**Background**

Server rooms often have two independent mains supplies, but many switches and small servers have only one power cord. Their owners need a rack-mounted automatic transfer switch. It feeds such equipment from a preferred source and moves it to the other source when the first fails. We expect to sell 4,000 a year.

**Goals**

- Carry 16 A at 230 V ±10%, 50/60 Hz.
- Leave the load without power for at most 15 ms during a transfer, even with the sources 180° out of phase.
- No single fault may join the two sources, and a plug out of its socket must be dead.
- Show at a glance which source feeds the load, and let the user choose the preferred one. Keys need at most 4 N.
- Offer a small colour display and RJ45, RJ12 and USB-A ports at the front.
- The display and network electronics can be replaced from the front, in the rack, with the load on. A test finger pushed with 30 N must not reach mains.

**Constraints**

- One rack unit to IEC 60297: 44.45 mm pitch, 482.6 mm overall width, fixing holes 465.1 by 31.75 mm apart, 450 mm clear between posts. The unit hangs from one pair of posts and may face either aisle. Its cords are tied to the rack.
- At most 300 mm deep, cord entries included, and 5.5 kg with cords.
- Sources are IEC 60309 16 A 2P+E sockets up to 2 m away. The load is a power strip with the matching plug, 0.75 m away.
- The building has 16 A breakers and a prospective fault current of 10 kA.
- Indoors, 0 to 40 °C, IP20. Own loss at most 25 W at full load.
- A mains cord may be pulled with 100 N, a network cable with 50 N.
- Mains to ports withstands 3 kV. Earth path at most 0.1 Ω.

The designer's answer:

## What the rack and the mains ask for

The tight dimension is height. A 43.7 mm case grows to about 44.0 mm with powder on both outsides and two 0.1 mm labels, which leaves 0.4 mm to the next unit.

The load cases are:

- **Weight on the ears:** 5.5 kg × 9.81 = 54 N, about 120 mm behind the posts. That is 6.5 N·m, or 3.2 N·m per ear.
- **Cables:** 100 N on a mains cord, 50 N on a network cable.
- **Mains:** 16 A continuously. Sources in opposite phase put twice the supply voltage between them, 2 × 230 = 460 V nominal.
- **Service:** a finger at 30 N in an open bay, with live parts behind it.

## Choices that fix the layout

| Question | Chosen | Alternative | Why it loses |
|---|---|---|---|
| Switching | Relays | Thyristors in both poles | About 1.2 V × 16 A × 2 = 38 W, over the 25 W limit |
| Isolation | Changeover relays behind separate safety relays | Changeover relays alone | One open gap holds off the standby source; one failed gap makes its plug live |
| Mains connection | Attached cords through glands | IEC 60309 connectors on the rear panel | Their bodies are 51 mm across, the unit 44.45 mm |
| Case sheet | 1.2 mm steel | 2 mm steel | Adds about 1.6 kg to some 2.5 kg of sheet; the whole passes 5.5 kg |
| Display electronics | Separate module in a front bay | Behind one full-width front | Replacing them means taking off the lid, so the load must go off |

From front to back there are the front mouldings, a control board, an insulating guard, the power board and the cord entries. The power board is 396 × 126 mm. It drops between top flanges 401.8 mm apart, with 2.9 mm a side. Source A lies on the left and B is its mirror image on the right.

## Two sources that never meet

Each source passes a fuse and two safety relays, one per pole. Two changeover relays then pick A or B for line and neutral. A changeover contact cannot rest on both sides, and only the source in use has its safety relays closed. These coils run on that source's own 24 V supply, so an unplugged source opens its own relays.

The 10 × 38 fuses are 20 A gG, rated to break 120 kA. They are there for short circuits; overloads are left to the building's breaker.

The relays release in a few milliseconds and should pull in within about 7 ms if their 12 V coils start on the full 24 V. I estimate 10 ms for these steps; noticing the failure comes on top.

## Keeping mains off the steel

Solder pins reach 1.7 mm below the power board. Their tips stand 5.1 mm above the floor, with a 1.5 mm polycarbonate sheet between: 3.6 mm of air plus the sheet.

The same sheet folds up 40 mm behind the module's bay. This guard runs 82 mm past the bay's left edge, beyond the reach of an 80 mm test finger. On the right it leaves 7.7 mm to the side wall, too narrow for a 12 mm finger.

## Cords that can be pulled

Each 10 mm cord has an M20 gland with a two-screw clamp, so the pull ends in the rear wall. Inside, line and neutral have 3 to 7 mm of slack and the earth core about 35 mm. If a cord slips, earth comes taut last.

## A module that leaves while the load runs

At its left the module has a 3 mm tongue under the fascia's rim. At its right is an ear with two M3 screws, hidden by a snap-on end cap. A blade in the 1 mm seam lifts the cap. With its two screws out, the module slides 3.5 mm right and comes forward. Its lead is tied to a bridge in the floor and has a loop that allows 80 mm of travel.

The front wall is missing across the bay, so twelve fins on the bezel ride on the floor and prop the lid, with about 0.2 mm of play at each.

The network jack is 16.5 mm high behind a 14.6 mm window. After 0.1 mm of play, a cable's pull therefore lands on two lips, each 1.15 mm deep and 1.1 mm thick: shared evenly, at most 25 N × 1.15 mm ÷ 3.3 mm³ = 9 MPa. The solder joints are spared most of it.

## Lamps and keys

Eighteen light pins draw the power path as a Y lying on its side, and two smaller ones mark the preferred source. Black baffles on the fascia pass through slots in the light guide, so lamps of different meaning do not light each other.

A key has 0.3 mm of lash and 0.25 mm of switch travel. Its spring holds it forward with 1.2 N; with the 1.6 N switch a press takes about 2.9 N.

## Pieces, materials and processes at 4,000 a year

| Piece | Material | Process | What it asks of the shape |
|---|---|---|---|
| Tray | Galvanised steel 1.2 mm | Turret punch, tap, fold, powder | One bend radius, corner reliefs, tapped collars for threads |
| Cover | Galvanised steel 1.2 mm | Turret punch, countersink, powder on top | Countersinks 0.85 mm deep in 1.2 mm |
| Rack ears, 2 | Steel DC01 2 mm | Stamp, fold, tumble, powder | Slots clear of the fold |
| Fascia, end cap, module bezel | PC-ABS V0 | Injection moulding | 2 mm faces, draft, cored bosses; a slide for the cap's barbs |
| Keys, display carrier | PC-ABS V0 | Injection moulding | Thin, drafted walls |
| Light guides, 2 | PC, frosted | Injection moulding | Tapered pins on a thin web |
| Insulator, display window | PC V0 | Steel-rule die; guard folded hot | Rounded corners, simple outlines |
| Rating label; display pad | PET; foam | Steel-rule die | Flat outlines |
| Key springs, 4 | Stainless steel 304 | Coiling | Closed ends |
| Boards, 4 | FR4 | Etching and soldering | Wide mains gaps |

Ears in 1.2 mm would fail. A couple of 3.2 N·m over 31.75 mm puts 101 N on each rack screw, 15.65 mm from the middle of the leg. On half the flange's height that is about 110 MPa in 2 mm steel, and about 300 MPa in 1.2 mm. DC01 is sure to hold only about 140 MPa. That is for weight alone: with the ears at the cord end, 100 N on an outer cord adds 38 N a screw and makes about 150 MPa in 2 mm. The ears must go to 2.5 mm, for about 95 MPa; that isn't in the model yet.

Bought parts are the relays, fuses and clips, 24 V supplies, transformers, display, sockets, switches, glands, corded plugs and connector, terminals and fasteners.

## Building it from the floor up

1. Clinch standoffs and earth studs into the tray.
2. Fit key, spring, light guide and LED board to the fascia; screw it to the front wall.
3. Slide the insulator in under the right flange, then screw down the power and control boards.
4. Fit the cords through the rear wall, earth lugs first. The output's line core passes through the current transformer before its receptacle goes on its tab.
5. Fit the fuses, plug in the leads, and close the cover with the module's lead hanging out.
6. Plug in the finished module, slide it home, screw it, and snap on the end cap.
7. Stick on the labels, test, and pack with the ears loose.

## Check against the brief

| Target | Verdict |
|---|---|
| 1U, 482.6 mm, holes 465.1 × 31.75 mm | Met at nominal size: 44.0 mm high with powder and labels. That floor and lid sag less than the last 0.4 mm is to be tested |
| 450 mm between posts, either aisle | Met: 435.8 mm over the ears' legs, about 442 mm with their screws, and ear threads at both ends. The ears' hold in the 1.2 mm side walls is to be tested |
| Depth 300 mm | Met: 272 mm from key faces to cord clamps |
| Mass 5.5 kg | Met on paper: the budget is 4.25 kg, but the pieces and wiring add up to about 4.65 kg |
| Reach 2 m and 0.75 m | Met: cords 2.4 m and 0.9 m |
| 16 A at 230 V ±10%, 0 to 40 °C | Open. 20 W ÷ (0.26 m² × 8 W/m²K) gives about 10 K rise in free air. Between close neighbours only 0.058 m² of edges cools: about 43 K, or 83 °C, where the cords stand 60 °C. The buyer must be asked for free space above and below, or the loss cut; then to be tested |
| Loss 25 W | Open: an estimated 20 W in the case and 16² × 0.053 Ω = 14 W in the cords make 34 W. Whether cords count is to be asked of the buyer; if so it is missed, and needs thicker cores and less loss in the case. To be tested |
| Transfer 15 ms | To be tested; estimate 10 ms for the relays. Noticing the failure has the other 5 ms, still to be worked out |
| Sources never joined, loose plug dead | To be tested with faults; by the contact arrangement no single weld joins the sources |
| 10 kA fault | Breaking met: fuses rated 120 kA. What they let through the relays is to be tested |
| Path shown, source chosen | Met: 20 lamps and one source key |
| Keys 4 N | Met: 2.9 N |
| Display and RJ45, RJ12, USB-A ports | Met: 1.8 in colour display, one socket of each kind |
| Module changed live, 30 N finger | To be tested; the guard may give 4 to 8 mm |
| Cord pull 100 N, cable pull 50 N | To be tested, for slip in the clamp and for the whole bezel, once the ears are 2.5 mm thick |
| 3 kV to ports | To be tested |
| Earth 0.1 Ω | To be tested at the joints; an input and the output cord, 3.3 m of 2.5 mm² core, give about 0.026 Ω |
| IP20 | Met: the open slits under the cover are 2.4 mm high, and the unused threads in the sides 4 mm across |

The trade-offs I accept are these. The unit leaves overloads to the building's breaker. Changing a fuse means unplugging both sources and taking off the cover. The unit with its cords is about 0.4 kg heavier than its budget.

design.py (build123d, millimetres) builds the pieces and their assembly, and ends with product, the parts list, where each made piece names the folder of its shop programs. Its other words: bodies: what moves as one, the first standing still; joins: how the copies of a body hold; joints: a tree, each at 0 in the pose drawn; after: joints that move first; stops: copies that meet at the end of a range; followers: pushed along until they touch; springs: their two ends; cables: drawn only; order: each copy with the way it comes from, and how far; show: about six seconds of the product at work; along: threaded on before the wire is fixed; beside: lies by the product; in_place: wound, tied or threaded where it sits; yearly: how many are made in a year; spec: the ratings, loads, sizes and flows of such a product; tools: tool points with their payload; harnesses: wires and cables with their ends, holds and runs, cut to length. Part 1 of 2:

FILE: design.py
"""1U rack automatic transfer switch, 230 V 16 A, two sources and one output on IEC 60309 cords."""
from math import copysign, cos, pi, radians, sin, tan

from build123d import *


# ---- Case: x across from the middle, y back from the face, z up
W, D, H = 431.8, 236.2, 43.7
MID = H / 2
T, BEND_R = 1.2, 1.2  # sheet, inside radius
BEND = BEND_R + T
TRAY_H = H - T
FRONT = 8  # depth of the front mouldings; the steel begins behind them
LIP, LIP_HOLE = 15, 9  # top flanges; their screws from the outside
WALL_X = W / 2 - T - 0.5  # ends of the front and rear walls
REAR_LIP = 150  # stops short of the brake's punch; the two slits left under the cover let warm air out
FRONT_LIP = (-150, 30)
RELIEF, SLIT = 0.7, 2  # bend reliefs: how far past the bend, how wide
BAY = (57, 195)  # gap in the front wall for the module
COLLAR = {3: 1.1, 4: 1.3}  # height of the tapped collars
SIDE_SCREWS_Y = (21, 112, D - LIP_HOLE)
FRONT_SCREW, REAR_SCREW = (-26, FRONT + LIP_HOLE), (26, D - LIP_HOLE)
COVER_SCREWS = [(s * (W / 2 - LIP_HOLE), y) for s in (-1, 1) for y in SIDE_SCREWS_Y] + [FRONT_SCREW, REAR_SCREW]
SINK_D, SINK_HOLE = 5.4, 3.7  # for M3 screws with undercut heads
EAR_Y, EAR_V = (15, 38), 10.5  # M4 threads for the ears, from either end and from mid height
RAIL_Y = [70 + 38 * i for i in range(4)]
SIDE_THREADS = [(y, MID + s * EAR_V) for e in EAR_Y for y in (e, D - e) for s in (-1, 1)] + [(y, MID) for y in RAIL_Y]
LABEL, LABEL_AT, LABEL_R = (242, 52, 0.1), (-17, 112), 3
SERIAL, SERIAL_AT = (34, 18, 0.1), (55, 127)

# ---- Rack ears to IEC 60297, supplied loose
RACK_W, RACK_HOLES, RACK_PITCH = 482.6, 465.1, 31.75
EAR_T, EAR_LEG, EAR_R = 2, 46, 2
EAR_OUT = (RACK_W - W) / 2
EAR_SLOT, EAR_SLOT_AT, EAR_HOLE = (10, 6.8), (RACK_HOLES - W) / 2, 4.5

# ---- Front: (x, v) with v up from mid height; a front piece has its face at z = 0 and its body toward -z
WALL, DRAFT, PIN_DRAFT, RIB = 2, 1, 0.5, 1.3
SEAMS, SEAM_GAPS = (47, 201.5), (0.4, 1)  # the wide one takes a blade, to lift the end cap
CORNER_R, SEAM_R, EDGE_R = 2.4, 0.8, 0.6
BEZEL_X = (SEAMS[0] + SEAM_GAPS[0] / 2, SEAMS[1] - SEAM_GAPS[1] / 2)
PLAY = 0.2  # a side, round all that passes through the front
PCB, PCB_R, PCB_SCREW = 1.6, 2, 3.2
PCB_Z = -17.7  # face of both front boards
BOSS_D, PILOT = 5.8, 2.4  # for tapping screws 2.9
MOAT_W, MOAT_Z = 1, -1.5  # the wall is thinned round each boss and under its bore, against sink marks
STUB_D, INSERT_D, STUB_HOLE = 7, 4, 3.6  # for heat-set inserts M3
STUBS = [(-190, 0), (-135, 0), (32, 0)]
SLOT, PEG_Z = (5, 3), -11  # slots in the front wall, and how far what enters them reaches
PEGS = [(22, 0), (-162, 0)]  # the first places the fascia both ways, the second in height

# The module's tongue slides under the fascia's rim; its ear is screwed on from the front, under the end cap
TONGUE, MODULE_SLIDE = (3, 24), 3.5
MODULE_EAR, EAR_GRIP, MODULE_HOLE = (11, 20), 5.5, 3.4
MODULE_SCREW_X = 207.5
MODULE_SCREWS = [(MODULE_SCREW_X, s * 5.5) for s in (-1, 1)]
CAP_SLOTS = [(MODULE_SCREW_X, s * 13.5) for s in (-1, 1)]
ARM_T, BARB, BARB_Z = 1.2, 0.4, -9.7  # the end cap's snap arms let go at about 14 N
ARM_V = CAP_SLOTS[1][1] - SLOT[1] / 2 + PLAY / 2

KEY_D, KEY_PROUD, KEY_RIM, KEY_DISH, KEY_WALL = 10.6, 1, 1.4, 0.5, 1.2
KEY_FLANGE, KEY_FLANGE_R, KEY_STEM = 11.6, 2.5, 2.6  # a square flange, which cannot turn beside its rib
KEY_PITCH, KEY_CEILING = 12, KEY_PROUD - KEY_DISH - KEY_WALL
KEY_LASH, SWITCH_TRAVEL, SWITCH_H, SWITCH_BODY = 0.3, 0.25, 9.5, 3.5  # the lash takes up the tolerances of boss, stem and switch
KEY_TRAVEL = KEY_LASH + SWITCH_TRAVEL
SPRING_D, SPRING_WIRE, SPRING_COILS, SPRING_FREE = 5, 0.35, 9, 22  # holds its key forward with 1.2 N
SPRING_Z = PCB_Z + SWITCH_BODY
SPRING_L = KEY_CEILING - SPRING_Z
SOURCE_KEY, MENU_X = (-98, 0), 120.5
MENU_KEYS = [(MENU_X, i * KEY_PITCH) for i in (1, 0, -1)]
RESET, PINHOLE = (160, -11), 1.5
KEY_PLACES = [SOURCE_KEY, *MENU_KEYS]
SWITCHES = [*KEY_PLACES, RESET]

DOT_X, DOT_PITCH, DOT_V, DOT_FALL = -63.3, 6.4, 11.2, 2.6
BRANCH = [(DOT_X + i * DOT_PITCH, DOT_V - DOT_FALL * max(i - 3, 0)) for i in range(7)]
TRUNK = [(DOT_X + i * DOT_PITCH, 0) for i in range(7, 11)]
CHOICE = [(DOT_X - DOT_PITCH, s * 6.4) for s in (1, -1)]
PATH_DOTS = {3: [(x, s * v) for s in (1, -1) for x, v in BRANCH] + TRUNK, 2: CHOICE}  # by diameter
(LOAD_X, LOAD_V), (NET_X, NET_V), STATUS_PITCH = (129, 10.8), (135.7, 1.6), 3.4  # two pairs of status lamps
STATUS_DOTS = {1.5: [(LOAD_X, LOAD_V + s * STATUS_PITCH / 2) for s in (1, -1)] + [(NET_X + s * STATUS_PITCH / 2, NET_V) for s in (-1, 1)]}
# Each pin reaches down to its own LED; black baffles stand between lamps of different meaning, through slots in the web
FOOT_Z, WEB_Z, WEB_T, POST_D = PCB_Z + 1.3, PCB_Z + 3.3, 1.8, 2.2
CHOICE_END, INPUT_END, FEED_END = (DOT_X + i * DOT_PITCH for i in (-0.5, 3.5, 6.5))
PATH_BAFFLES = [(-74, 0, FEED_END, 0), (FEED_END, -8, FEED_END, 8), *[(x, s * 4, x, s * 14) for x in (CHOICE_END, INPUT_END) for s in (-1, 1)]]
PATH_WEB, PATH_POSTS = [(-73, -13.7, -16, 13.7), (-24, -5, 4, 5)], [(-58, 5), (-58, -5), (-27, 10), (-27, -10), (-2.5, 3.3)]
STATUS_BAFFLES = [(127, LOAD_V, 130.3, LOAD_V), (NET_X, -0.2, NET_X, 2.7)]
STATUS_WEB, STATUS_POSTS = [(127.8, -2.7, 132.9, 13.8), (127.8, -2.7, 143, 2.7)], [(130.5, 5.5), (141, 0)]

SCREEN, SCREEN_AT = (37.5, 29.5), (93.3, 0)
LCD, LCD_AT, WINDOW_T, WINDOW_R = (46.6, 34.6, 2.5), (89.8, 0), 1, 1
LCD_BACK = -WALL - WINDOW_T - LCD[2]
PAD, PAD_ROOM = (34, 28, 2), 1.4  # foam behind the display takes up the stack from bezel to board
CARRIER_Z = LCD_BACK - PAD_ROOM
CARRIER_T, LEAD_NOTCH = 1.5, (5, 10)
RJ45, RJ45_AT = (16.2, 16.5), (141.8, 11.3)
RJ12, RJ12_AT = (13.6, 16), (141.8, -11.3)
JACK_H, JACK_WINDOW = 16.5, 14.6  # the jacks are taller than their windows, so that a pull on a cable ends on the bezel
USB, USB_AT, USB_H = (14.8, 7.4), (164.5, 6.4), 17.5
JACK_LAMP, JACK_LAMPS = (2.8, 2, 2), [(s * 5.6, -5.3) for s in (-1, 1)]

LED_BOARD, LED_BOARD_X = (130, 28), -51
LED_WINDOW = (LED_BOARD[0] + 2, LED_BOARD[1] + 1)
LED_BOSSES = [(x, v) for x in (-111, 9) for v in (-8, 8)]
MODULE_BOARD, MODULE_BOARD_X = (132, 39), 124
MODULE_BOSSES = [(62, 14), (62, -14), (130.5, -13), (155, 14.5), (185, -14)]
FINS_X = sorted({85, 108, *(x for x, _ in MODULE_BOSSES)})  # the bezel's fins ride on the floor, prop the cover and place the display
FIN_V, FIN_Z, FIN_LEAD = MID - T - PLAY / 2, -14, 0.8
LED_HEADER, MODULE_HEADER, FLEX_SOCKET = (-10, 8), (179, 4), (70, 0)

# ---- Power board: the parts of source A on the left, those of B mirrored on the right; (u, y) with u out from the middle
POWER_BOARD, POWER_Y, STANDOFF_H = (396, 126), 135, 8
POWER_TOP = STANDOFF_H + PCB
POWER_HOLES = [(s * u, y) for s in (-1, 1) for u, y in ((65, 78), (191, 78), (80, 165), (35, 176), (118, 192), (191, 192))]
STANDOFF_D, STUD_D = 4.2, 4
INSULATOR, INSULATOR_AT, INSULATOR_HOLE = (398, 126, 1.5), (12, 135.5), 5.5  # off centre: it slides in under the right top flange
INSULATOR_HOLES = [(x, y) for x, y in POWER_HOLES if x > INSULATOR_AT[0] - INSULATOR[0] / 2]
GUARD_X, GUARD_H, GUARD_R = (-25, 207), 40, 1.5  # a stiff flap of the insulator keeps fingers in the empty bay off the mains
GUARD_NOTCH, GUARD_STEP = (32, 5), (7, 7.5)  # in its top edge, wide and deep: for the link lead, and under the flange
SAFETY, SAFETY_AT = (30.1, 15.7, 23.3), [(120, 104), (80, 104)]  # line, neutral
SELECTOR, SELECTOR_AT = (27.4, 31.8, 20), (34, 109)  # the line's on the left, the neutral's on the right
SUPPLY, SUPPLY_AT = (27.2, 52.4, 24), (152, 100.5)
SENSOR, SENSOR_AT, OUT_SENSOR_X = (17.5, 19, 19), (175.5, 104.5), 9
FUSE_AT, FUSE_D, FUSE_L, FUSE_CAP, FUSE_AXIS = (157, 168), 10.3, 38, 10, 10  # IEC 60269 10 x 38, for short circuits; the building's breaker takes overloads
CLIP_AT, CLIP_W, CLIP_T = 14.5, 8, 0.6
TAB = (6.3, 0.8, 12)  # IEC 61210
TABS = {"A": [(-130, 168), (-106, 168)], "B": [(130, 168), (106, 168)], "OUT": [(3, 141), (22, 141)]}  # line, neutral
FLAG_Z, FLAG_REACH = 8, 9  # the wire in its receptacle: height over the board, mouth behind the tab
CT, CT_AT, CT_HOLE = (28, 11, 28), (-12, 190), 13  # a crimped receptacle passes through it

# ---- Control board, in front of the power board
CONTROL_BOARD, CONTROL_AT = (160, 40), (40, 49)
CONTROL_HOLES = [(CONTROL_AT[0] + x, CONTROL_AT[1] + y) for x in (-75, 75) for y in (-15, 15)]
CONTROL_HEADERS = [(-22, 40), (103, 34)]  # to the LED board and to the module
LINKS = [(30, 84), (30, 62)]  # on the power and the control board
STANDOFFS = POWER_HOLES + CONTROL_HOLES

# ---- Solder pins of the bought parts: (x, y, drill), from the middle of the body
PIN_L, PIN_PLAY = 3.3, 0.3
SAFETY_PINS = [(-13.8, 6, 2), (13.8, 6, 2), (-10, -6, 1.8), (12, -6, 1.8)]
SELECTOR_PINS = [(-9.4, 3.26, 1.6), (8.4, 13.4, 1.6), (8.4, 5.8, 1.6), (-5.6, -9.4, 1.1), (4.6, -9.4, 1.1)]
SUPPLY_PINS = [(10.4, 22.8, 1.5), (-10.4, 22.8, 1.5), (-10.4, -22.2, 1.5), (-2.4, -22.2, 1.5)]
SENSOR_PINS = [(x, y, 1.2) for y in (5, -5) for x in (6.35, -6.35)]
CT_PINS = [(x, 0, 1) for x in (-7.6, 7.6)]
CLIP_PINS = [(x, 0, 1.8) for x in (-3, 3)]
TAB_PINS = [(0, y, 1.4) for y in (-2.54, 2.54)]
JACK_PEG = 3.25
RJ12_PINS = [(1.27 * (n - 2.5), 4.5 + 2.54 * (n % 2), 0.9) for n in range(6)] + [(x, -1.85, JACK_PEG) for x in (-5.08, 5.08)]
RJ45_PINS = [(1.27 * (n - 3.5), 4.5 + 2.54 * (n % 2), 0.9) for n in range(8)] + [(x, -6, 0.9) for x in (-6.3, -3.8, 3.8, 6.3)]  # contacts, LEDs
RJ45_PINS += [(s * x, y, drill) for x, y, drill in ((7.87, 2, 1.6), (5.715, -1.85, JACK_PEG)) for s in (-1, 1)]  # screen, pegs
USB_PINS = [(x, -1.9, 0.9) for x in (-3.5, -1, 1, 3.5)] + [(-6.57, -1.3, 1.3), (6.57, -1.3, 1.3), (0, 2.88, 1.3)]

# ---- Cords
GLANDS_X = {"A": -118, "B": 118, "OUT": 0}
GLAND_D, GLAND_HOLE, GLAND_H = 20, 20.3, 27  # M20 x 1.5
CORD_CLAMP = (28, 15, 8)
CORD_D, CORE_D, JACKET_Y = 10, 3.7, D - 12
STUDS = [(x + 74, 214) for x in GLANDS_X.values()]
WASHER_T, LUG_T, LUG_L = 0.8, 0.8, 18.3
SHROUD_D, SHROUD_BORE, SHROUD_L, PIN_CIRCLE, LIVE_PIN, EARTH_PIN = 43.5, 37.9, 37, 17.5, 5, 7  # IEC 60309-2, 16 A 2P+E
GRIP_D, GRIP_L, CORD_SEAT = 51, 80, 15
MOUTH, LID_HINGE = GRIP_L + SHROUD_L + 1, GRIP_D / 2 + 6
PLUG_X, PLUGS_Y = 295, {"B": 430, "OUT": 490, "A": 560}  # where the cords' ends lie
CLAMP_Y, SEAL_Y = D + GLAND_H + CORD_CLAMP[2] / 2, D + 9  # where a gland grips the jacket
CORD_L = {"A": 2400, "B": 2400, "OUT": 900}
CORE_L, EARTH_L = {"A": 52, "B": 52, "OUT": 84}, 95  # free of the jacket; the earth core is the last to come taut
CORE_BOW = (200, 27)  # y and z: line and neutral arch clear of the board's edge and screws
EARTH_BOW = [(4, 210, 26), (16, 204, 32), (28, 211, 31), (31, 220, 20), (38, 218, 7)]  # x from the gland
# Each cord lies behind the case as it is packed, in a flat coil with a strap
COILS = {"A": ((-172, 395), 45, 4, 494), "B": ((140, 380), 57, 4, 194), "OUT": ((-22, 412), 46, 1, 336)}  # middle, inner radius, turns, length on to the plug
COIL_PITCH, STRAP_W, STRAP_T = CORD_D + 0.5, 12, 1
COIL_Z, CORD_LANDS = CORD_D / 2 + STRAP_T, (55, 75, 95, 115)  # a cord lies on the floor this far behind its plug

# ---- Signal leads, pin to pin: (net, colour, amps) from pin 1
LINK_LEAD = [("+24V_A", "red", 0.55), ("GND", "black", 0.2), ("DROP_A", "orange", 0.01), ("STATE_A", "yellow", 0.01), ("SENSE_A", "white", 0.01),
             ("SENSE_OUT", "grey", 0.01), ("BIAS", "violet", 0.02), ("SENSE_I", "pink", 0.02), ("SENSE_B", "white", 0.01), ("GND", "black", 0.2),
             ("STATE_B", "yellow", 0.01), ("DROP_B", "orange", 0.01), ("GND", "black", 0.2), ("+24V_B", "red", 0.55)]
LAMP_LEAD = [("+5V", "red", 0.1), ("GND", "black", 0.1), ("SER", "white", 0.01), ("SCK", "yellow", 0.01), ("LATCH", "orange", 0.01), ("KEY", "violet", 0.01)]
MODULE_LEAD = [("+5V", "red", 0.7), ("GND", "black", 0.35), ("GND", "black", 0.35), ("TO_MODULE", "white", 0.01), ("FROM_MODULE", "yellow", 0.01), ("SHIELD", "grey", 0)]
DISPLAY_NETS = ["GND", "LCD_CS", "LCD_RESET", "LCD_SCK", "LCD_DC", "LCD_SDA", "+3V3", "GND", "BACKLIGHT", "GND"]
BRIDGE, BRIDGE_AT, SLEEVE_D = (18, 8, 3.2), (144, 36), 4.7  # lanced in the floor; the module's sleeved lead is tied to it
# Free length, then the points that the fitter leads it through
LINK_WAY = [57, (LINKS[0][0], 72, GUARD_H - 0.5)]  # through the guard's notch
LAMP_WAY = [70, (-26, 48, 32), (-20, 58, 33), (-10, 50, 31)]
TIE_WAY = [56, (113, 34, 28), (124, 35, 17)]
SERVICE_LOOP = [110, (156, 37, 13), (164, 45, 25), (175, 58, 30), (190, 59, 29), (194, 47, 27), (182, 39, 25)]  # lets the module come 80 mm out, to be unplugged
DISPLAY_WAY = [45, *[(x, y, MID) for x, y in ((69, 9.5), (83, 9.5), (83, 13.2), (63, 13.2), (63, 16.7))]]  # folded under the carrier

UP = (Align.CENTER, Align.CENTER, Align.MIN)
DOWN = (Align.CENTER, Align.CENTER, Align.MAX)


def mirrored(*places):
    return [(s * u, y) for s in (-1, 1) for u, y in places]


SAFETIES, SELECTORS, SUPPLIES, FUSES = mirrored(*SAFETY_AT), mirrored(SELECTOR_AT), mirrored(SUPPLY_AT), mirrored(FUSE_AT)
SENSORS = [*mirrored(SENSOR_AT), (OUT_SENSOR_X, SENSOR_AT[1])]
CLIPS = [(x + s * CLIP_AT, y) for x, y in FUSES for s in (-1, 1)]
ALL_TABS = [at for pair in TABS.values() for at in pair]


# ---- Sheet metal
def wall_section(lip):
    """A wall folded up from the floor, with or without its top flange; outside at x = 0, inside toward +x."""
    with BuildSketch() as section:
        with Locations((LIP, TRAY_H / 2)):
            RectangleRounded(2 * LIP, TRAY_H, BEND)
            RectangleRounded(2 * (LIP - T), TRAY_H - 2 * T, BEND_R, mode=Mode.SUBTRACT)
        top = [(LIP, MID), (LIP, TRAY_H), (0, TRAY_H)] if lip else [(BEND, TRAY_H - BEND), (0, TRAY_H - BEND)]
        Polygon((0, 0), (BEND, 0), (BEND, MID), *top, align=None, mode=Mode.INTERSECT)
    return section.sketch


def make_tray():
    walls = [  # start, inward, length, top flange
        ((-W / 2, D), (1, 0), D - FRONT, True),
        ((W / 2, FRONT), (-1, 0), D - FRONT, True),
        ((WALL_X, D), (0, -1), 2 * WALL_X, False),
        ((REAR_LIP, D), (0, -1), 2 * REAR_LIP, True),
        ((-WALL_X, FRONT), (0, 1), WALL_X + BAY[0], False),
        ((FRONT_LIP[0], FRONT), (0, 1), FRONT_LIP[1] - FRONT_LIP[0], True),
        ((BAY[1], FRONT), (0, 1), WALL_X - BAY[1], False),
    ]
    notch = 2 * (BEND + RELIEF)
    collars = [(Plane.XY.offset(TRAY_H).location * Pos(p) * Rot(X=180), 3) for p in COVER_SCREWS]
    collars += [(Location((s * W / 2, y, z), (0, -s * 90, 0)), 4) for s in (-1, 1) for y, z in SIDE_THREADS]
    collars += [(Location((x, FRONT, MID + v), (-90, 0, 0)), 3) for x, v in MODULE_SCREWS]
    with BuildPart() as tray:
        with BuildSketch():
            with Locations((0, (FRONT + D) / 2)):
                Rectangle(W - 2 * BEND, D - FRONT - 2 * BEND)
            with Locations((sum(BAY) / 2, FRONT)):
                Rectangle(BAY[1] - BAY[0], 2 * BEND, align=(Align.CENTER, Align.MIN))
            with Locations((BAY[0] + SLIT / 2, FRONT), (BAY[1] - SLIT / 2, FRONT)):
                Rectangle(SLIT, notch, mode=Mode.SUBTRACT)
            with Locations(STANDOFFS):
                Circle(STANDOFF_D / 2, mode=Mode.SUBTRACT)
            with Locations(STUDS):
                Circle(STUD_D / 2, mode=Mode.SUBTRACT)
        extrude(amount=T)
        for start, (x, y), length, lip in walls:
            with BuildSketch(Plane(start, x_dir=(x, y, 0), z_dir=(y, -x, 0))):
                add(wall_section(lip))
            extrude(amount=length)
        with Locations(mirrored((W / 2, FRONT), (W / 2, D))):
            Box(notch, notch, notch, mode=Mode.SUBTRACT)
        with BuildSketch(Plane.XZ.offset(-FRONT).shift_origin((0, FRONT, MID))):
            with Locations((LED_BOARD_X, 0)):
                Rectangle(*LED_WINDOW)
            with Locations(STUBS):
                Circle(STUB_HOLE / 2)
            with Locations(PEGS + CAP_SLOTS):
                Rectangle(*SLOT)
        extrude(amount=-T, mode=Mode.SUBTRACT)
        with BuildSketch(Plane.XZ.offset(-D)):
            with Locations([(x, MID) for x in GLANDS_X.values()]):
                Circle(GLAND_HOLE / 2)
        extrude(amount=T, mode=Mode.SUBTRACT)
        for thread, height in COLLAR.items():
            with Locations([place for place, d in collars if d == thread]):
                Cylinder((thread + T) / 2, T + height, align=UP)
                Cylinder(thread / 2, T + height, align=UP, mode=Mode.SUBTRACT)
        for z, mode in ((T, Mode.ADD), (0, Mode.SUBTRACT)):
            with BuildSketch(Plane((*BRIDGE_AT, z), x_dir=(1, 0, 0), z_dir=(0, -1, 0))) as bridge:
                Trapezoid(BRIDGE[0], BRIDGE[2], 45, align=(Align.CENTER, Align.MIN))
                fillet(bridge.vertices().group_by(Axis.Y)[-1], BEND_R + z)
            extrude(amount=BRIDGE[1] / 2, both=True, mode=mode)
    return tray.part


def make_cover():
    with BuildPart() as cover:
        with Locations((0, (FRONT + D) / 2)):
            Box(W, D - FRONT, T, align=UP)
        with Locations([(x, y, T) for x, y in COVER_SCREWS]):
            CounterSinkHole(SINK_HOLE / 2, SINK_D / 2, counter_sink_angle=90)
    return cover.part


def make_rack_ear():
    """The leg that screws to the case lies on z = 0; the rack flange stands up at x = 0."""
    with BuildPart() as ear:
        with BuildSketch(Plane.XZ):
            with Locations((EAR_LEG, EAR_LEG)):
                RectangleRounded(2 * EAR_LEG, 2 * EAR_LEG, EAR_R + EAR_T)
                RectangleRounded(2 * (EAR_LEG - EAR_T), 2 * (EAR_LEG - EAR_T), EAR_R, mode=Mode.SUBTRACT)
            Rectangle(EAR_LEG, EAR_OUT, align=Align.MIN, mode=Mode.INTERSECT)
        extrude(amount=MID, both=True)
        fillet(ear.edges().filter_by(Axis.Z).group_by(Axis.X)[-1] + ear.edges().filter_by(Axis.X).group_by(Axis.Z)[-1], EAR_R)
        with Locations([(x, s * EAR_V, EAR_T) for x in EAR_Y for s in (-1, 1)]):
            Hole(EAR_HOLE / 2, EAR_T)
        with BuildSketch(Plane.YZ):
            with Locations([(s * RACK_PITCH / 2, EAR_SLOT_AT) for s in (-1, 1)]):
                SlotOverall(*EAR_SLOT, rotation=90)
        extrude(amount=EAR_T, mode=Mode.SUBTRACT)
    return ear.part


# ---- Films and boards
def flat_piece(size, thickness, radius, centre=(0, 0), holes=(), hole=PCB_SCREW, parts=()):
    """parts: (pins, places) of what is soldered into it."""
    with BuildPart() as piece:
        with BuildSketch():
            with Locations(centre):
                RectangleRounded(*size, radius)
            if holes:
                with Locations(holes):
                    Circle(hole / 2, mode=Mode.SUBTRACT)
            for pins, places in parts:
                for x, y, drill in pins:
                    with Locations([(u + x, v + y) for u, v in places]):
                        Circle(drill / 2, mode=Mode.SUBTRACT)
        extrude(amount=thickness)
    return piece.part


def make_insulator():
    _, depth, t = INSULATOR
    bend = GUARD_R + t
    face = INSULATOR_AT[1] - depth / 2 - bend
    with BuildPart() as sheet:
        add(flat_piece(INSULATOR[:2], t, LABEL_R, INSULATOR_AT, INSULATOR_HOLES, INSULATOR_HOLE))
        with BuildSketch(Plane((GUARD_X[0], face, 0), x_dir=(0, 1, 0), z_dir=(1, 0, 0))):
            with Locations((GUARD_H, GUARD_H)):
                RectangleRounded(2 * GUARD_H, 2 * GUARD_H, bend)
                RectangleRounded(2 * (GUARD_H - t), 2 * (GUARD_H - t), GUARD_R, mode=Mode.SUBTRACT)
            Rectangle(bend, GUARD_H, align=Align.MIN, mode=Mode.INTERSECT)
        extrude(amount=GUARD_X[1] - GUARD_X[0])
        with BuildSketch(Plane.XZ.offset(-face)):
            with Locations((LINKS[0][0], GUARD_H)):
                RectangleRounded(GUARD_NOTCH[0], 2 * GUARD_NOTCH[1], LABEL_R)
            with Locations((GUARD_X[1], GUARD_H)):
                RectangleRounded(2 * GUARD_STEP[0], 2 * GUARD_STEP[1], LABEL_R)
        extrude(amount=-t, mode=Mode.SUBTRACT)
    return sheet.part


def make_display_window():
    return flat_piece(LCD[:2], WINDOW_T, WINDOW_R)


def make_display_pad():
    return flat_piece(PAD[:2], PAD[2], WINDOW_R)


def make_rating_label():
    return flat_piece(LABEL[:2], LABEL[2], LABEL_R)


def make_power_board():
    parts = [(SAFETY_PINS, SAFETIES), (SELECTOR_PINS, SELECTORS), (SUPPLY_PINS, SUPPLIES), (SENSOR_PINS, SENSORS), (CT_PINS, [CT_AT]), (CLIP_PINS, CLIPS), (TAB_PINS, ALL_TABS)]
    return flat_piece(POWER_BOARD, PCB, PCB_R, (0, POWER_Y), POWER_HOLES, parts=parts)


def make_control_board():
    return flat_piece(CONTROL_BOARD, PCB, PCB_R, CONTROL_AT, CONTROL_HOLES)


def make_led_board():
    return flat_piece(LED_BOARD, PCB, PCB_R, (LED_BOARD_X, 0), LED_BOSSES)


def make_module_board():
    parts = [(RJ45_PINS, [RJ45_AT]), (RJ12_PINS, [RJ12_AT]), (USB_PINS, [USB_AT])]
    return flat_piece(MODULE_BOARD, PCB, PCB_R, (MODULE_BOARD_X, 0), MODULE_BOSSES, parts=parts)


# ---- Mouldings
FASCIA_SPAN = (-W / 2, SEAMS[0] - SEAM_GAPS[0] / 2, CORNER_R, SEAM_R)  # left and right end, and their corner radii
BEZEL_SPAN = (*BEZEL_X, SEAM_R, SEAM_R)
CAP_SPAN = (SEAMS[1] + SEAM_GAPS[1] / 2, W / 2, SEAM_R, CORNER_R)
RIM_V = MID - WALL / 2


def drafted(d, h, draft):
    with BuildPart() as pin:
        Cone(d / 2, d / 2 - h * tan(radians(draft)), h, align=UP)
    return pin.part


def ribs(lines, end, start=MOAT_Z):
    """Drafted walls along (x0, v0, x1, v1), from the back of the face to a level; a line that has breadth gives a block."""
    with BuildPart() as walls:
        for x0, v0, x1, v1 in lines:
            with BuildSketch(Plane(((x0 + x1) / 2, (v0 + v1) / 2, start), x_dir=(1, 0, 0), z_dir=(0, 0, end - start))):
                Rectangle(abs(x1 - x0) or RIB, abs(v1 - v0) or RIB)
            extrude(amount=abs(end - start), taper=PIN_DRAFT)
    return walls.part


def front_body(left, right, left_r, right_r):
    """The solid outside of one length of the front."""
    with BuildPart() as body:
        with BuildSketch(Plane.XY.offset(-FRONT)) as outline:
            with Locations(((left + right) / 2, 0)):
                Rectangle(right - left, H)
            fillet(outline.vertices().group_by(Axis.X)[0], left_r)
            fillet(outline.vertices().group_by(Axis.X)[-1], right_r)
        extrude(amount=FRONT, taper=DRAFT)
        chamfer(body.faces().sort_by(Axis.Z)[-1].edges(), EDGE_R / 2)
    return body.part


def front_shell(span, stubs=(), bosses=(), walls=()):
    """That body cored out, with stubs for inserts, bosses for a board, and the walls that tie them to the rim."""
    left, right = span[:2]
    posts = [(at, STUB_D, INSERT_D, -FRONT) for at in stubs] + [(at, BOSS_D, PILOT, PCB_Z) for at in bosses]
    with BuildPart() as shell:
        add(front_body(*span))
        with BuildSketch(Plane.XY.offset(-FRONT)):
            with Locations(((left + right) / 2, 0)):
                RectangleRounded(right - left - 2 * WALL + 0.4, H - 2 * WALL + 0.4, 1)
        extrude(amount=FRONT - WALL, taper=DRAFT, mode=Mode.SUBTRACT)
        for at, outside, _, end in posts:
            with Locations((*at, end)):
                Cylinder(outside / 2 + MOAT_W, MOAT_Z - end, align=UP, mode=Mode.SUBTRACT)
                add(drafted(outside, MOAT_Z - end, -PIN_DRAFT))
        for wall in walls:
            add(wall)
        for at, _, bore, end in posts:
            with Locations((*at, end)):
                add(drafted(bore, MOAT_Z - end, PIN_DRAFT), mode=Mode.SUBTRACT)
    return shell.part


def dot_holes(dots):
    with BuildSketch() as holes:
        for d, places in dots.items():
            with Locations(places):
                Circle(d / 2 + PLAY)
    return holes.sketch


def make_fascia():
    ties = [(x, -RIM_V, x, RIM_V) for x, _ in STUBS + PEGS] + [(x, v, x, copysign(RIM_V, v)) for x, v in LED_BOSSES]
    (x, _), u, v = PEGS[0], (SLOT[0] - PLAY) / 2, (SLOT[1] - PLAY) / 2
    pegs = [(x - u, 0, x + u, 0), *[(x, -v, x, v) for x, _ in PEGS]]
    with BuildPart() as fascia:
        add(front_shell(FASCIA_SPAN, STUBS, LED_BOSSES, [ribs(ties, -FRONT), ribs(pegs, PEG_Z), ribs(PATH_BAFFLES, FOOT_Z)]))
        with Locations((SEAMS[0], 0, -FRONT)):  # for the module's tongue
            Box(2 * TONGUE[0], TONGUE[1] + 2 * PLAY, WALL + PLAY, align=UP, mode=Mode.SUBTRACT)
        with BuildSketch():
            add(dot_holes(PATH_DOTS))
            with Locations(SOURCE_KEY):
                Circle(KEY_D / 2 + PLAY)
        extrude(amount=-WALL, mode=Mode.SUBTRACT)
    return fascia.part


def make_end_cap():
    """It hides the module's screws, and snaps into the front wall by two arms, whose barbs slope both ways."""
    crest, half = ARM_V - PLAY / 2 - BARB, (SLOT[0] - PLAY) / 2
    with BuildPart() as arm:
        with BuildSketch(Plane.YZ.offset(MODULE_SCREW_X)):
            Polygon((ARM_V, MOAT_Z), (ARM_V, -FRONT - T), (crest, BARB_Z), (ARM_V + 0.1, PEG_Z - 0.5), (ARM_V + 1, PEG_Z - 0.5), (ARM_V + ARM_T, MOAT_Z), align=None)
        extrude(amount=half, both=True)
        add(ribs([(MODULE_SCREW_X - half, 0, MODULE_SCREW_X + half, MID)], FIN_Z), mode=Mode.INTERSECT)
    with BuildPart() as cap:
        add(front_shell(CAP_SPAN))
        with Locations((CAP_SPAN[0], 0, -FRONT)):  # for the module's ear
            Box(2 * WALL + 1, 2 * ARM_V, FRONT - WALL, align=UP, mode=Mode.SUBTRACT)
        add(arm.part)
        mirror(arm.part, Plane.XZ)
    return cap.part


def bezel_lugs():
    """The tongue at the module's left end, and at its right the ear, with a rib along each edge to pull it by."""
    (left, right), top = BEZEL_X, WALL - FRONT
    root, tip, v = right - WALL / 2, right + MODULE_EAR[0], (MODULE_EAR[1] - RIB) / 2
    with BuildPart() as lugs:
        add(ribs([(left - TONGUE[0], -TONGUE[1] / 2, left + WALL / 2, TONGUE[1] / 2)], top, -FRONT))
        chamfer(lugs.edges().group_by(Axis.Z)[-1].sort_by(Axis.X)[0], EDGE_R)
        add(ribs([(root, -v, tip, v)], top, -FRONT))
        add(ribs([(root, s * v, tip, s * v) for s in (-1, 1)], EAR_GRIP - FRONT, -FRONT))
    return lugs.part


def make_module_bezel():
    lcd_left, lcd_v, key_x = LCD_AT[0] - LCD[0] / 2 - PLAY, LCD[1] / 2 + PLAY, MENU_X - KEY_FLANGE / 2 - PLAY - RIB / 2
    with BuildPart() as fins:
        add(ribs([(x, v, x, copysign(FIN_V, v)) for x, v in [(x, s * lcd_v) for x in FINS_X for s in (-1, 1)] + MODULE_BOSSES], FIN_Z))
        tips = fins.edges().group_by(Axis.Z)[0].group_by(Axis.Y)
        chamfer(tips[0] + tips[-1], FIN_LEAD)
    stops = ribs([(BAY[0], v, lcd_left, v) for _, v in MODULE_BOSSES[:2]], PEG_Z)  # from the bay's edge to the display
    divider = ribs([(key_x, -RIM_V, key_x, RIM_V)], -FRONT)  # between the display and the keys' flanges
    with BuildPart() as bezel:
        add(front_shell(BEZEL_SPAN, (), MODULE_BOSSES, [fins.part, stops, divider, ribs(STATUS_BAFFLES, FOOT_Z), bezel_lugs()]))
        for (w, h), at in ((RJ45, RJ45_AT), (RJ12, RJ12_AT)):
            with Locations((*at, -WALL)):
                Box(w + 2 * PLAY, h + 2 * PLAY, WALL + PCB_Z + JACK_H + PLAY / 2, align=UP, mode=Mode.SUBTRACT)
                Box(w + 2 * PLAY, JACK_WINDOW, WALL, align=UP, mode=Mode.SUBTRACT)
        with Locations([(*at, -FRONT) for at in MODULE_SCREWS]):
            Cylinder(MODULE_HOLE / 2, WALL, align=UP, mode=Mode.SUBTRACT)
        with BuildSketch():
            add(dot_holes(STATUS_DOTS))
            with Locations(MENU_KEYS):
                Circle(KEY_D / 2 + PLAY)
            with Locations(RESET):
                Circle(PINHOLE / 2)
            with Locations(SCREEN_AT):
                RectangleRounded(*SCREEN, 1)
            with Locations(USB_AT):
                RectangleRounded(USB[0] + 2 * PLAY, USB[1] + 2 * PLAY, PLAY)
        extrude(amount=-WALL, mode=Mode.SUBTRACT)
    return bezel.part


def make_display_carrier():
    """A plate behind the display, on two rails that stand on the board"""
    u, v = LCD[0] / 2, LCD[1] / 2
    with BuildPart() as carrier:
        with Locations((0, 0, CARRIER_Z)):
            Box(*LCD[:2], CARRIER_T, align=DOWN)
            with Locations((-u, 0)):
                Box(2 * LEAD_NOTCH[0], LEAD_NOTCH[1], CARRIER_T, align=DOWN, mode=Mode.SUBTRACT)
        add(ribs([(-u, s * v, u, s * (v - CARRIER_T)) for s in (-1, 1)], PCB_Z, CARRIER_Z - CARRIER_T))
    return carrier.part


def make_key():
    r, stem_end, back = KEY_D / 2, PCB_Z + SWITCH_H + KEY_LASH, -WALL - KEY_WALL
    with BuildPart() as key:
        with BuildSketch(Plane.XZ):
            with BuildLine():
                RadiusArc((0, KEY_PROUD - KEY_DISH), (r - KEY_RIM, KEY_PROUD), -((r - KEY_RIM) ** 2 + KEY_DISH**2) / (2 * KEY_DISH))
                Polyline((r - KEY_RIM, KEY_PROUD), (r - 0.3, KEY_PROUD), (r - 0.05, KEY_PROUD - 0.25), (r, -WALL), (r, back), (r - KEY_WALL, back),
                         (r - KEY_WALL - 0.05, KEY_CEILING), (KEY_STEM / 2, KEY_CEILING), (KEY_STEM / 2 - 0.15, stem_end), (0, stem_end), (0, KEY_PROUD - KEY_DISH))
            make_face()
        revolve(axis=Axis.Z)
        with BuildSketch(Plane.XY.offset(back)):
            RectangleRounded(KEY_FLANGE, KEY_FLANGE, KEY_FLANGE_R)
            Circle(r, mode=Mode.SUBTRACT)
        extrude(amount=KEY_WALL)
    return key.part


def make_key_spring():
    return ring(SPRING_D, SPRING_D - 2 * SPRING_WIRE, SPRING_L)


def light_guide(dots, web, posts, baffles):
    """Clear pins on a slotted web; posts trap it between the face and the board."""
    root = WEB_Z + WEB_T
    pins = [(d, places, 0, FOOT_Z) for d, places in dots.items()] + [(POST_D, posts, -WALL, PCB_Z)]
    with BuildPart() as guide:
        with BuildSketch(Plane.XY.offset(WEB_Z)) as outline:
            for x0, v0, x1, v1 in web:
                with Locations((x0, v0)):
                    Rectangle(x1 - x0, v1 - v0, align=Align.MIN)
            fillet(outline.vertices(), 1)
            for x0, v0, x1, v1 in baffles:
                with Locations(((x0 + x1) / 2, (v0 + v1) / 2)):
                    Rectangle((abs(x1 - x0) or RIB) + PLAY, (abs(v1 - v0) or RIB) + PLAY, mode=Mode.SUBTRACT)
        extrude(amount=WEB_T)
        for d, places, tip, foot in pins:
            with Locations([(x, v, root) for x, v in places]):
                Cone(d / 2 + (tip - root) * tan(radians(PIN_DRAFT)), d / 2, tip - root, align=UP)
            with Locations([(x, v, foot) for x, v in places]):
                add(drafted(d, WEB_Z - foot, -DRAFT))
    return guide.part


def make_path_light_guide():
    return light_guide(PATH_DOTS, PATH_WEB, PATH_POSTS, PATH_BAFFLES)


def make_status_light_guide():
    return light_guide(STATUS_DOTS, STATUS_WEB, STATUS_POSTS, STATUS_BAFFLES)


# ---- Bought parts; those on boards stand on z = 0
def block(w, d, h, r=0.5):
    return flat_piece((w, d), h, r)


def with_pins(body, pins):
    with BuildPart() as part:
        add(body)
        for x, y, drill in pins:
            with Locations((x, y)):
                Cylinder((drill - PIN_PLAY) / 2, PIN_L, align=DOWN)
    return part.part


def ring(outside, bore, h, z=0):
    with BuildPart() as part:
        with Locations((0, 0, z)):
            Cylinder(outside / 2, h, align=UP)
            Cylinder(bore / 2, h, align=UP, mode=Mode.SUBTRACT)
    return part.part


def turned(*profile):
    with BuildPart() as part:
        with BuildSketch(Plane.XZ):
            Polygon(*profile, align=None)
        revolve(axis=Axis.Z)
    return part.part


def hexagon(flats, bore, h, z=0):
    with BuildPart() as part:
        with BuildSketch(Plane.XY.offset(z)):
            RegularPolygon(flats / 2, 6, major_radius=False)
            Circle(bore / 2, mode=Mode.SUBTRACT)
        extrude(amount=h)
    return part.part


def screw(d, length, head, head_h, point=0.4, key=None):
    """Pan or button head, or countersunk where head_h is 0; a cross recess unless it takes a hexagon key."""
    r, top = d / 2, head_h or 0.05
    crown = [(head / 2, 0.45 * head_h), (0.3 * head, head_h)] if head_h else [(head / 2, top)]
    under = [(r, 0), (head / 2, 0)] if head_h else [(x, (SINK_HOLE - SINK_D) / 2) for x in (r, SINK_HOLE / 2)]
    with BuildPart() as part:
        add(turned((0, -length), (max(r - point, 0.3), -length), (r, point - length), *under, *crown, (0, top)))
        with BuildSketch(Plane.XY.offset(top)):
            if key:
                RegularPolygon(key / 2, 6, major_radius=False)
            else:
                Rectangle(0.9 * d, 0.2 * d)
                Rectangle(0.2 * d, 0.9 * d)
        extrude(amount=-1, mode=Mode.SUBTRACT)
    return part.part


def make_switch_body():
    with BuildPart() as body:
        Box(6, 6, SWITCH_BODY, align=UP)
        with GridLocations(0, 4.5, 1, 2):
            Box(9, 0.7, 0.3, align=UP)
        with Locations((0, 0, 2.7 - SWITCH_TRAVEL)):
            Cylinder(1.85, 2, align=UP, mode=Mode.SUBTRACT)
    return body.part


def make_switch_button():
    return turned((0, 2.7), (1.75, 2.7), (1.75, SWITCH_H - 0.15), (1.6, SWITCH_H), (0, SWITCH_H))


def modular_jack(size, mouth, lamps=()):
    """IEC 60603-7 mouth with the latch downward."""
    with BuildPart() as jack:
        Box(*size, JACK_H, align=UP)
        with BuildSketch(Plane.XY.offset(JACK_H)):
            with Locations((0, 4.6)):
                for w, h in ((mouth, 6.9), (6.3, 8.6), (4.1, 10.2)):
                    Rectangle(w, h, align=(Align.CENTER, Align.MAX))
        extrude(amount=-13, mode=Mode.SUBTRACT)
        if lamps:
            with Locations([(x, v, JACK_H) for x, v in lamps]):
                Box(*JACK_LAMP, align=DOWN, mode=Mode.SUBTRACT)
    return jack.part


def make_usb_shell():
    """USB type A mouth, 12.5 x 5.1, with four flared lips; the lower one is parted at the shell's seam."""
    with BuildPart() as shell:
        Box(13.1, 5.7, USB_H, align=UP)
        with Locations((0, 0, USB_H)):
            Box(USB[0], 4, 0.4, align=DOWN)
            Box(11, USB[1], 0.4, align=DOWN)
            Box(12.5, 5.1, 10, align=DOWN, mode=Mode.SUBTRACT)
            Box(1.5, USB[1], 1, align=(Align.CENTER, Align.MAX, Align.MAX), mode=Mode.SUBTRACT)
    return with_pins(shell.part, USB_PINS)


def make_usb_tongue():
    with BuildPart() as tongue:
        with Locations((0, 0, USB_H - 10)):
            Box(12.5, 5.1, 1, align=UP)
            with Locations((0, 1.2)):
                Box(11.1, 1.8, 9.6, align=UP)
    return tongue.part


def make_current_transformer():
    with BuildPart() as ct:
        Box(*CT, align=UP)
        fillet(ct.edges().filter_by(Axis.Y).group_by(Axis.Z)[-1], 8)
        with Locations(Location((0, 0, CT[2] / 2), (90, 0, 0))):
            Cylinder(CT_HOLE / 2, CT[1], mode=Mode.SUBTRACT)
    return with_pins(ct.part, CT_PINS)


def make_fuse():
    r, end, neck = FUSE_D / 2, FUSE_L / 2, FUSE_L / 2 - FUSE_CAP
    half = [(r - 0.3, neck), (r, neck), (r, end), (0, end)]
    return turned(*half, *[(x, -z) for x, z in reversed(half)])


def make_fuse_clips():
    """A pair of sprung jaws round the caps of a 10 x 38 fuse, each with an end stop."""
    r, stop = FUSE_D / 2, FUSE_L / 2 + 0.7 - CLIP_AT
    with BuildPart() as clip:
        with BuildSketch(Plane.YZ):
            Rectangle(7, FUSE_AXIS, align=(Align.CENTER, Align.MIN))
            with Locations((0, FUSE_AXIS)):
                Circle(r + CLIP_T)
                Circle(r - 0.1, mode=Mode.SUBTRACT)
            with Locations((0, CLIP_T)):
                Rectangle(7 - 2 * CLIP_T, FUSE_AXIS, align=(Align.CENTER, Align.MIN), mode=Mode.SUBTRACT)
            with Locations((0, FUSE_AXIS + 2.6)):
                Rectangle(2 * FUSE_D, FUSE_D, align=(Align.CENTER, Align.MIN), mode=Mode.SUBTRACT)
        extrude(amount=CLIP_W / 2, both=True)
        Box(stop, 5, CLIP_T, align=(Align.MIN, Align.CENTER, Align.MIN))
        with Locations((stop, 0)):
            Box(CLIP_T, 5, FUSE_AXIS, align=(Align.MIN, Align.CENTER, Align.MIN))
    with BuildPart() as pair:
        with PolarLocations(CLIP_AT, 2):
            add(with_pins(clip.part, CLIP_PINS))
    return pair.part


def make_tab():
    with BuildPart() as tab:
        Box(TAB[1], TAB[0], TAB[2], align=UP)
        Box(TAB[1], TAB[0] + 1.6, TAB[2] - 8, align=UP)
    return with_pins(tab.part, TAB_PINS)


def make_receptacle():
    """Insulated flag receptacle; the wire leaves toward +y."""
    with BuildPart() as flag:
        with Locations((0, 0, TAB[2] - 8)):
            Box(4, TAB[0] + 3, 10, align=UP)
        with Locations(Location((0, 0, FLAG_Z), (-90, 0, 0))):
            Cylinder(2.6, FLAG_REACH, align=UP)
        Box(TAB[1] - 0.05, TAB[0], TAB[2], align=UP, mode=Mode.SUBTRACT)
    return flag.part


def make_ring_lug():
    with BuildPart() as lug:
        with BuildSketch():
            Circle(4.25)
            Rectangle(8, 3.4, align=(Align.MIN, Align.CENTER))
            Circle(2.15, mode=Mode.SUBTRACT)
        extrude(amount=LUG_T)
        with BuildSketch(Plane.YZ.offset(7.8)):
            with Locations((0, 2)):
                Circle(2.45)
                Circle(CORE_D / 2, mode=Mode.SUBTRACT)
        extrude(amount=LUG_L - 7.8)
    return lug.part


def make_gland():
    """Body, seal, dome nut and its two-screw clamp, tightened on the cord; the shoulder lies on z = 0."""
    bore, r = CORD_D / 2, GLAND_D / 2
    with BuildPart() as gland:
        add(turned((6.9, -9), (r, -9), (r, 0), (12, 0), (12, 19), (10.5, 24), (7.5, GLAND_H), (bore, GLAND_H), (bore, 6), (6.9, 6)))
        add(hexagon(25, GLAND_D, 6))
        add(hexagon(25, GLAND_D, 10, 7.5))
        with Locations((0, 0, GLAND_H)):
            add(block(*CORD_CLAMP, 2))
            Cylinder(bore, CORD_CLAMP[2], align=UP, mode=Mode.SUBTRACT)
        with Locations([Location((s * 10, -CORD_CLAMP[1] / 2, GLAND_H + CORD_CLAMP[2] / 2), (90, 0, 0)) for s in (-1, 1)]):
            add(screw(3, 12, 5.6, 2.4))
    return gland.part


def cord_strap(turns):
    """Drawn tight round the turns of a coil, the innermost at the origin."""
    with BuildPart() as strap:
        with BuildSketch(Plane.YZ):
            with Locations((turns * COIL_PITCH / 2, 0)):
                SlotCenterToCenter(turns * COIL_PITCH, CORD_D + 2 * STRAP_T)
                SlotCenterToCenter(turns * COIL_PITCH, CORD_D, mode=Mode.SUBTRACT)
        extrude(amount=STRAP_W / 2, both=True)
    return strap.part


def cee_grip():
    r = GRIP_D / 2
    return turned((CORD_D / 2, 0), (11, 0), (14, 3), (14, 18), (17, 20), (r - 3, 44), (r, 46), (r, 52), (r - 2, 54), (r - 2, GRIP_L - 8), (r, GRIP_L - 6),
                  (r, GRIP_L), (0, GRIP_L), (0, CORD_SEAT), (CORD_D / 2, CORD_SEAT))


CEE_PINS = [(PIN_CIRCLE / 2 * sin(radians(a)), -PIN_CIRCLE / 2 * cos(radians(a))) for a in (0, 120, 240)]  # earth first, at 6 o'clock


def make_plug():
    with BuildPart() as plug:
        add(cee_grip())
        with Locations((0, 0, GRIP_L)):
            Cylinder(SHROUD_D / 2, SHROUD_L, align=UP)
            Box(6, SHROUD_D / 2 + 3, SHROUD_L, align=(Align.CENTER, Align.MAX, Align.MIN))
            Cylinder(SHROUD_BORE / 2, SHROUD_L, align=UP, mode=Mode.SUBTRACT)
        with Locations((0, GRIP_D / 2, GRIP_L)):  # the lug that a lid hooks behind
            Box(12, 7, 5, align=DOWN)
    return plug.part


def cee_pin(d):
    return turned((0, 0), (d / 2, 0), (d / 2, SHROUD_L - 1.5), (d / 2 - 1, SHROUD_L), (0, SHROUD_L))


def make_connector():
    with BuildPart() as connector:
        add(cee_grip())
        with Locations((0, 0, MOUTH)):
            Cylinder(GRIP_D / 2, MOUTH - GRIP_L, align=DOWN)
            Box(11, GRIP_D / 2 + 2, MOUTH - GRIP_L, align=(Align.CENTER, Align.MAX, Align.MAX))
            Box(16, LID_HINGE, 8, align=(Align.CENTER, Align.MIN, Align.MAX))
        with BuildSketch(Plane.XY.offset(MOUTH)):
            Circle(SHROUD_D / 2 + 0.6)
            Rectangle(7, SHROUD_D / 2 + 3.6, align=(Align.CENTER, Align.MAX))
            Circle(SHROUD_BORE / 2 - 1, mode=Mode.SUBTRACT)
            for at, d in zip(CEE_PINS, (EARTH_PIN, LIVE_PIN, LIVE_PIN)):
                with Locations(at):
                    Circle(d / 2 + 0.2)
        extrude(amount=GRIP_L - MOUTH, mode=Mode.SUBTRACT)
    return connector.part

def make_connector_lid():
    with BuildPart() as lid:
        with BuildSketch(Plane.XY.offset(MOUTH)):
            Circle(GRIP_D / 2)
            Rectangle(16, 2 * LID_HINGE)
        extrude(amount=4)
    return lid.part


# ---- Places
FACE = Location((0, 0, MID), (90, 0, 0))


def front(at, z=0.0, flip=False):
    return FACE * Location((*at, z), (180 if flip else 0, 0, 0))


def on_board(at, turn=0):
    return Location((*at, POWER_TOP), turn)


GLANDS = [Location((x, D, MID), (-90, 0, 0)) for x in GLANDS_X.values()]
CORD_ENDS = {name: Location((PLUG_X, y, GRIP_D / 2), (0, 90, 0)) for name, y in PLUGS_Y.items()}
PLUGS = [CORD_ENDS["A"], CORD_ENDS["B"]]
STRAPS = [(Pos(x, y + r, COIL_Z), turns) for (x, y), r, turns, _ in COILS.values()]
PCB_BACK = PCB_Z - PCB

if __name__ == "__main__":
    key, key_spring, switch_body, switch_button, ear = make_key(), make_key_spring(), make_switch_body(), make_switch_button(), make_rack_ear()
    cover_screw, board_screw = screw(3, 6, 5.5, 0), screw(3, 6, 5.6, 2.4)
    front_screw, tapping_screw = screw(3, 5, 5.7, 1.65, key=2), screw(2.9, 9.5, 5.5, 2.4, point=2.3)
    standoff, insert, washer, nut = ring(STANDOFF_D, 3, STANDOFF_H), ring(INSERT_D, 3, 4, -4), ring(8, 4.3, WASHER_T), hexagon(7, STUD_D, 3.2)
    stud = turned((0, 0), (STUD_D / 2, 0), (STUD_D / 2, 11.5), (1.5, 12), (0, 12))
    safety, selector = with_pins(block(*SAFETY), SAFETY_PINS), with_pins(block(*SELECTOR), SELECTOR_PINS)
    supply, sensor = with_pins(block(*SUPPLY, 1), SUPPLY_PINS), with_pins(block(*SENSOR, 2), SENSOR_PINS)
    fuse, clips, tab, receptacle, lug = make_fuse(), make_fuse_clips(), make_tab(), make_receptacle(), make_ring_lug()
    gland, locknut, jack_lamp = make_gland(), hexagon(26, GLAND_D, 6, -T - 6), block(*JACK_LAMP, 0.1)
    plug, live_pin, earth_pin = make_plug(), cee_pin(LIVE_PIN), cee_pin(EARTH_PIN)
    assembly = Compound(children=[
        Location() * make_tray(),  # Tray-1
        Pos(Z=TRAY_H) * make_cover(),  # Cover-1
        *[Pos(*at, H) * cover_screw for at in COVER_SCREWS],  # Cover screw
        Pos(*LABEL_AT, H) * make_rating_label(),  # Rating label-1
        Pos(*SERIAL_AT, H + LABEL[2]) * block(*SERIAL, 1),  # Serial label-1
        FACE * make_fascia(),  # Fascia-1
        FACE * make_end_cap(),  # End cap-1
        *[front(at, -FRONT, True) * insert for at in STUBS],  # Insert
        *[front(at, -FRONT - T, True) * front_screw for at in STUBS],  # Front screw
        FACE * make_path_light_guide(),  # Path light guide-1
        front((0, 0), PCB_BACK) * make_led_board(),  # LED board-1
        FACE * make_module_bezel(),  # Module bezel-1
        *[front(at, WALL - FRONT) * board_screw for at in MODULE_SCREWS],  # Module screw
        FACE * make_status_light_guide(),  # Status light guide-1
        front((0, 0), PCB_BACK) * make_module_board(),  # Module board-1
        *[front(at, PCB_BACK, True) * tapping_screw for at in LED_BOSSES + MODULE_BOSSES],  # Tapping screw
        *[front(at) * key for at in KEY_PLACES],  # Key
        *[front(at, SPRING_Z) * key_spring for at in KEY_PLACES],  # Key spring
        *[front(at, PCB_Z) * switch_body for at in SWITCHES],  # Switch body
        *[front(at, PCB_Z) * switch_button for at in SWITCHES],  # Switch button
        front(LCD_AT, -WALL - WINDOW_T) * make_display_window(),  # Display window-1
        front(LCD_AT, LCD_BACK) * block(*LCD),  # Display-1
        front(LCD_AT, CARRIER_Z) * make_display_pad(),  # Display pad-1
        front(LCD_AT) * make_display_carrier(),  # Display carrier-1
        front(RJ45_AT, PCB_Z) * with_pins(modular_jack(RJ45, 11.9, JACK_LAMPS), RJ45_PINS),  # Network jack-1
        *[front(RJ45_AT, PCB_Z + JACK_H - JACK_LAMP[2]) * Pos(at) * jack_lamp for at in JACK_LAMPS],  # Jack lens
        front(RJ12_AT, PCB_Z) * with_pins(modular_jack(RJ12, 9.9), RJ12_PINS),  # Serial jack-1
        front(USB_AT, PCB_Z) * make_usb_shell(),  # USB socket-1
        front(USB_AT, PCB_Z) * make_usb_tongue(),  # USB tongue-1
        *[Pos(at) * standoff for at in STANDOFFS],  # Standoff
        Pos(Z=T) * make_insulator(),  # Insulator-1
        Pos(Z=STANDOFF_H) * make_power_board(),  # Power board-1
        Pos(Z=STANDOFF_H) * make_control_board(),  # Control board-1
        *[on_board(at) * board_screw for at in STANDOFFS],  # Board screw
        *[on_board(at) * safety for at in SAFETIES],  # Safety relay
        *[on_board(at) * selector for at in SELECTORS],  # Selector relay
        *[on_board(at) * supply for at in SUPPLIES],  # Supply module
        *[on_board(at) * sensor for at in SENSORS],  # Voltage transformer
        on_board(CT_AT) * make_current_transformer(),  # Current transformer-1
        *[on_board(at) * clips for at in FUSES],  # Fuse clips
        *[on_board(at) * Location((0, 0, FUSE_AXIS), (0, 90, 0)) * fuse for at in FUSES],  # Fuse
        *[on_board(at) * tab for at in ALL_TABS],  # Tab
        *[on_board(at) * receptacle for at in ALL_TABS],  # Receptacle
        *[Pos(at) * stud for at in STUDS],  # Earth stud
        *[Pos(*at, z) * washer for z in (T, T + WASHER_T + LUG_T) for at in STUDS],  # Toothed washer
        *[Location((*at, T + WASHER_T), 180) * lug for at in STUDS],  # Earth lug
        *[Pos(*at, T + 2 * WASHER_T + LUG_T) * nut for at in STUDS],  # Earth nut
        *[place * gland for place in GLANDS],  # Gland
        *[place * locknut for place in GLANDS],  # Gland locknut
        *[place * plug for place in PLUGS],  # Plug
        *[place * Pos(*CEE_PINS[0], GRIP_L) * earth_pin for place in PLUGS],  # Plug earth pin
        *[place * Pos(*at, GRIP_L) * live_pin for place in PLUGS for at in CEE_PINS[1:]],  # Plug pin
        CORD_ENDS["OUT"] * make_connector(),  # Output connector-1
        CORD_ENDS["OUT"] * make_connector_lid(),  # Connector lid-1
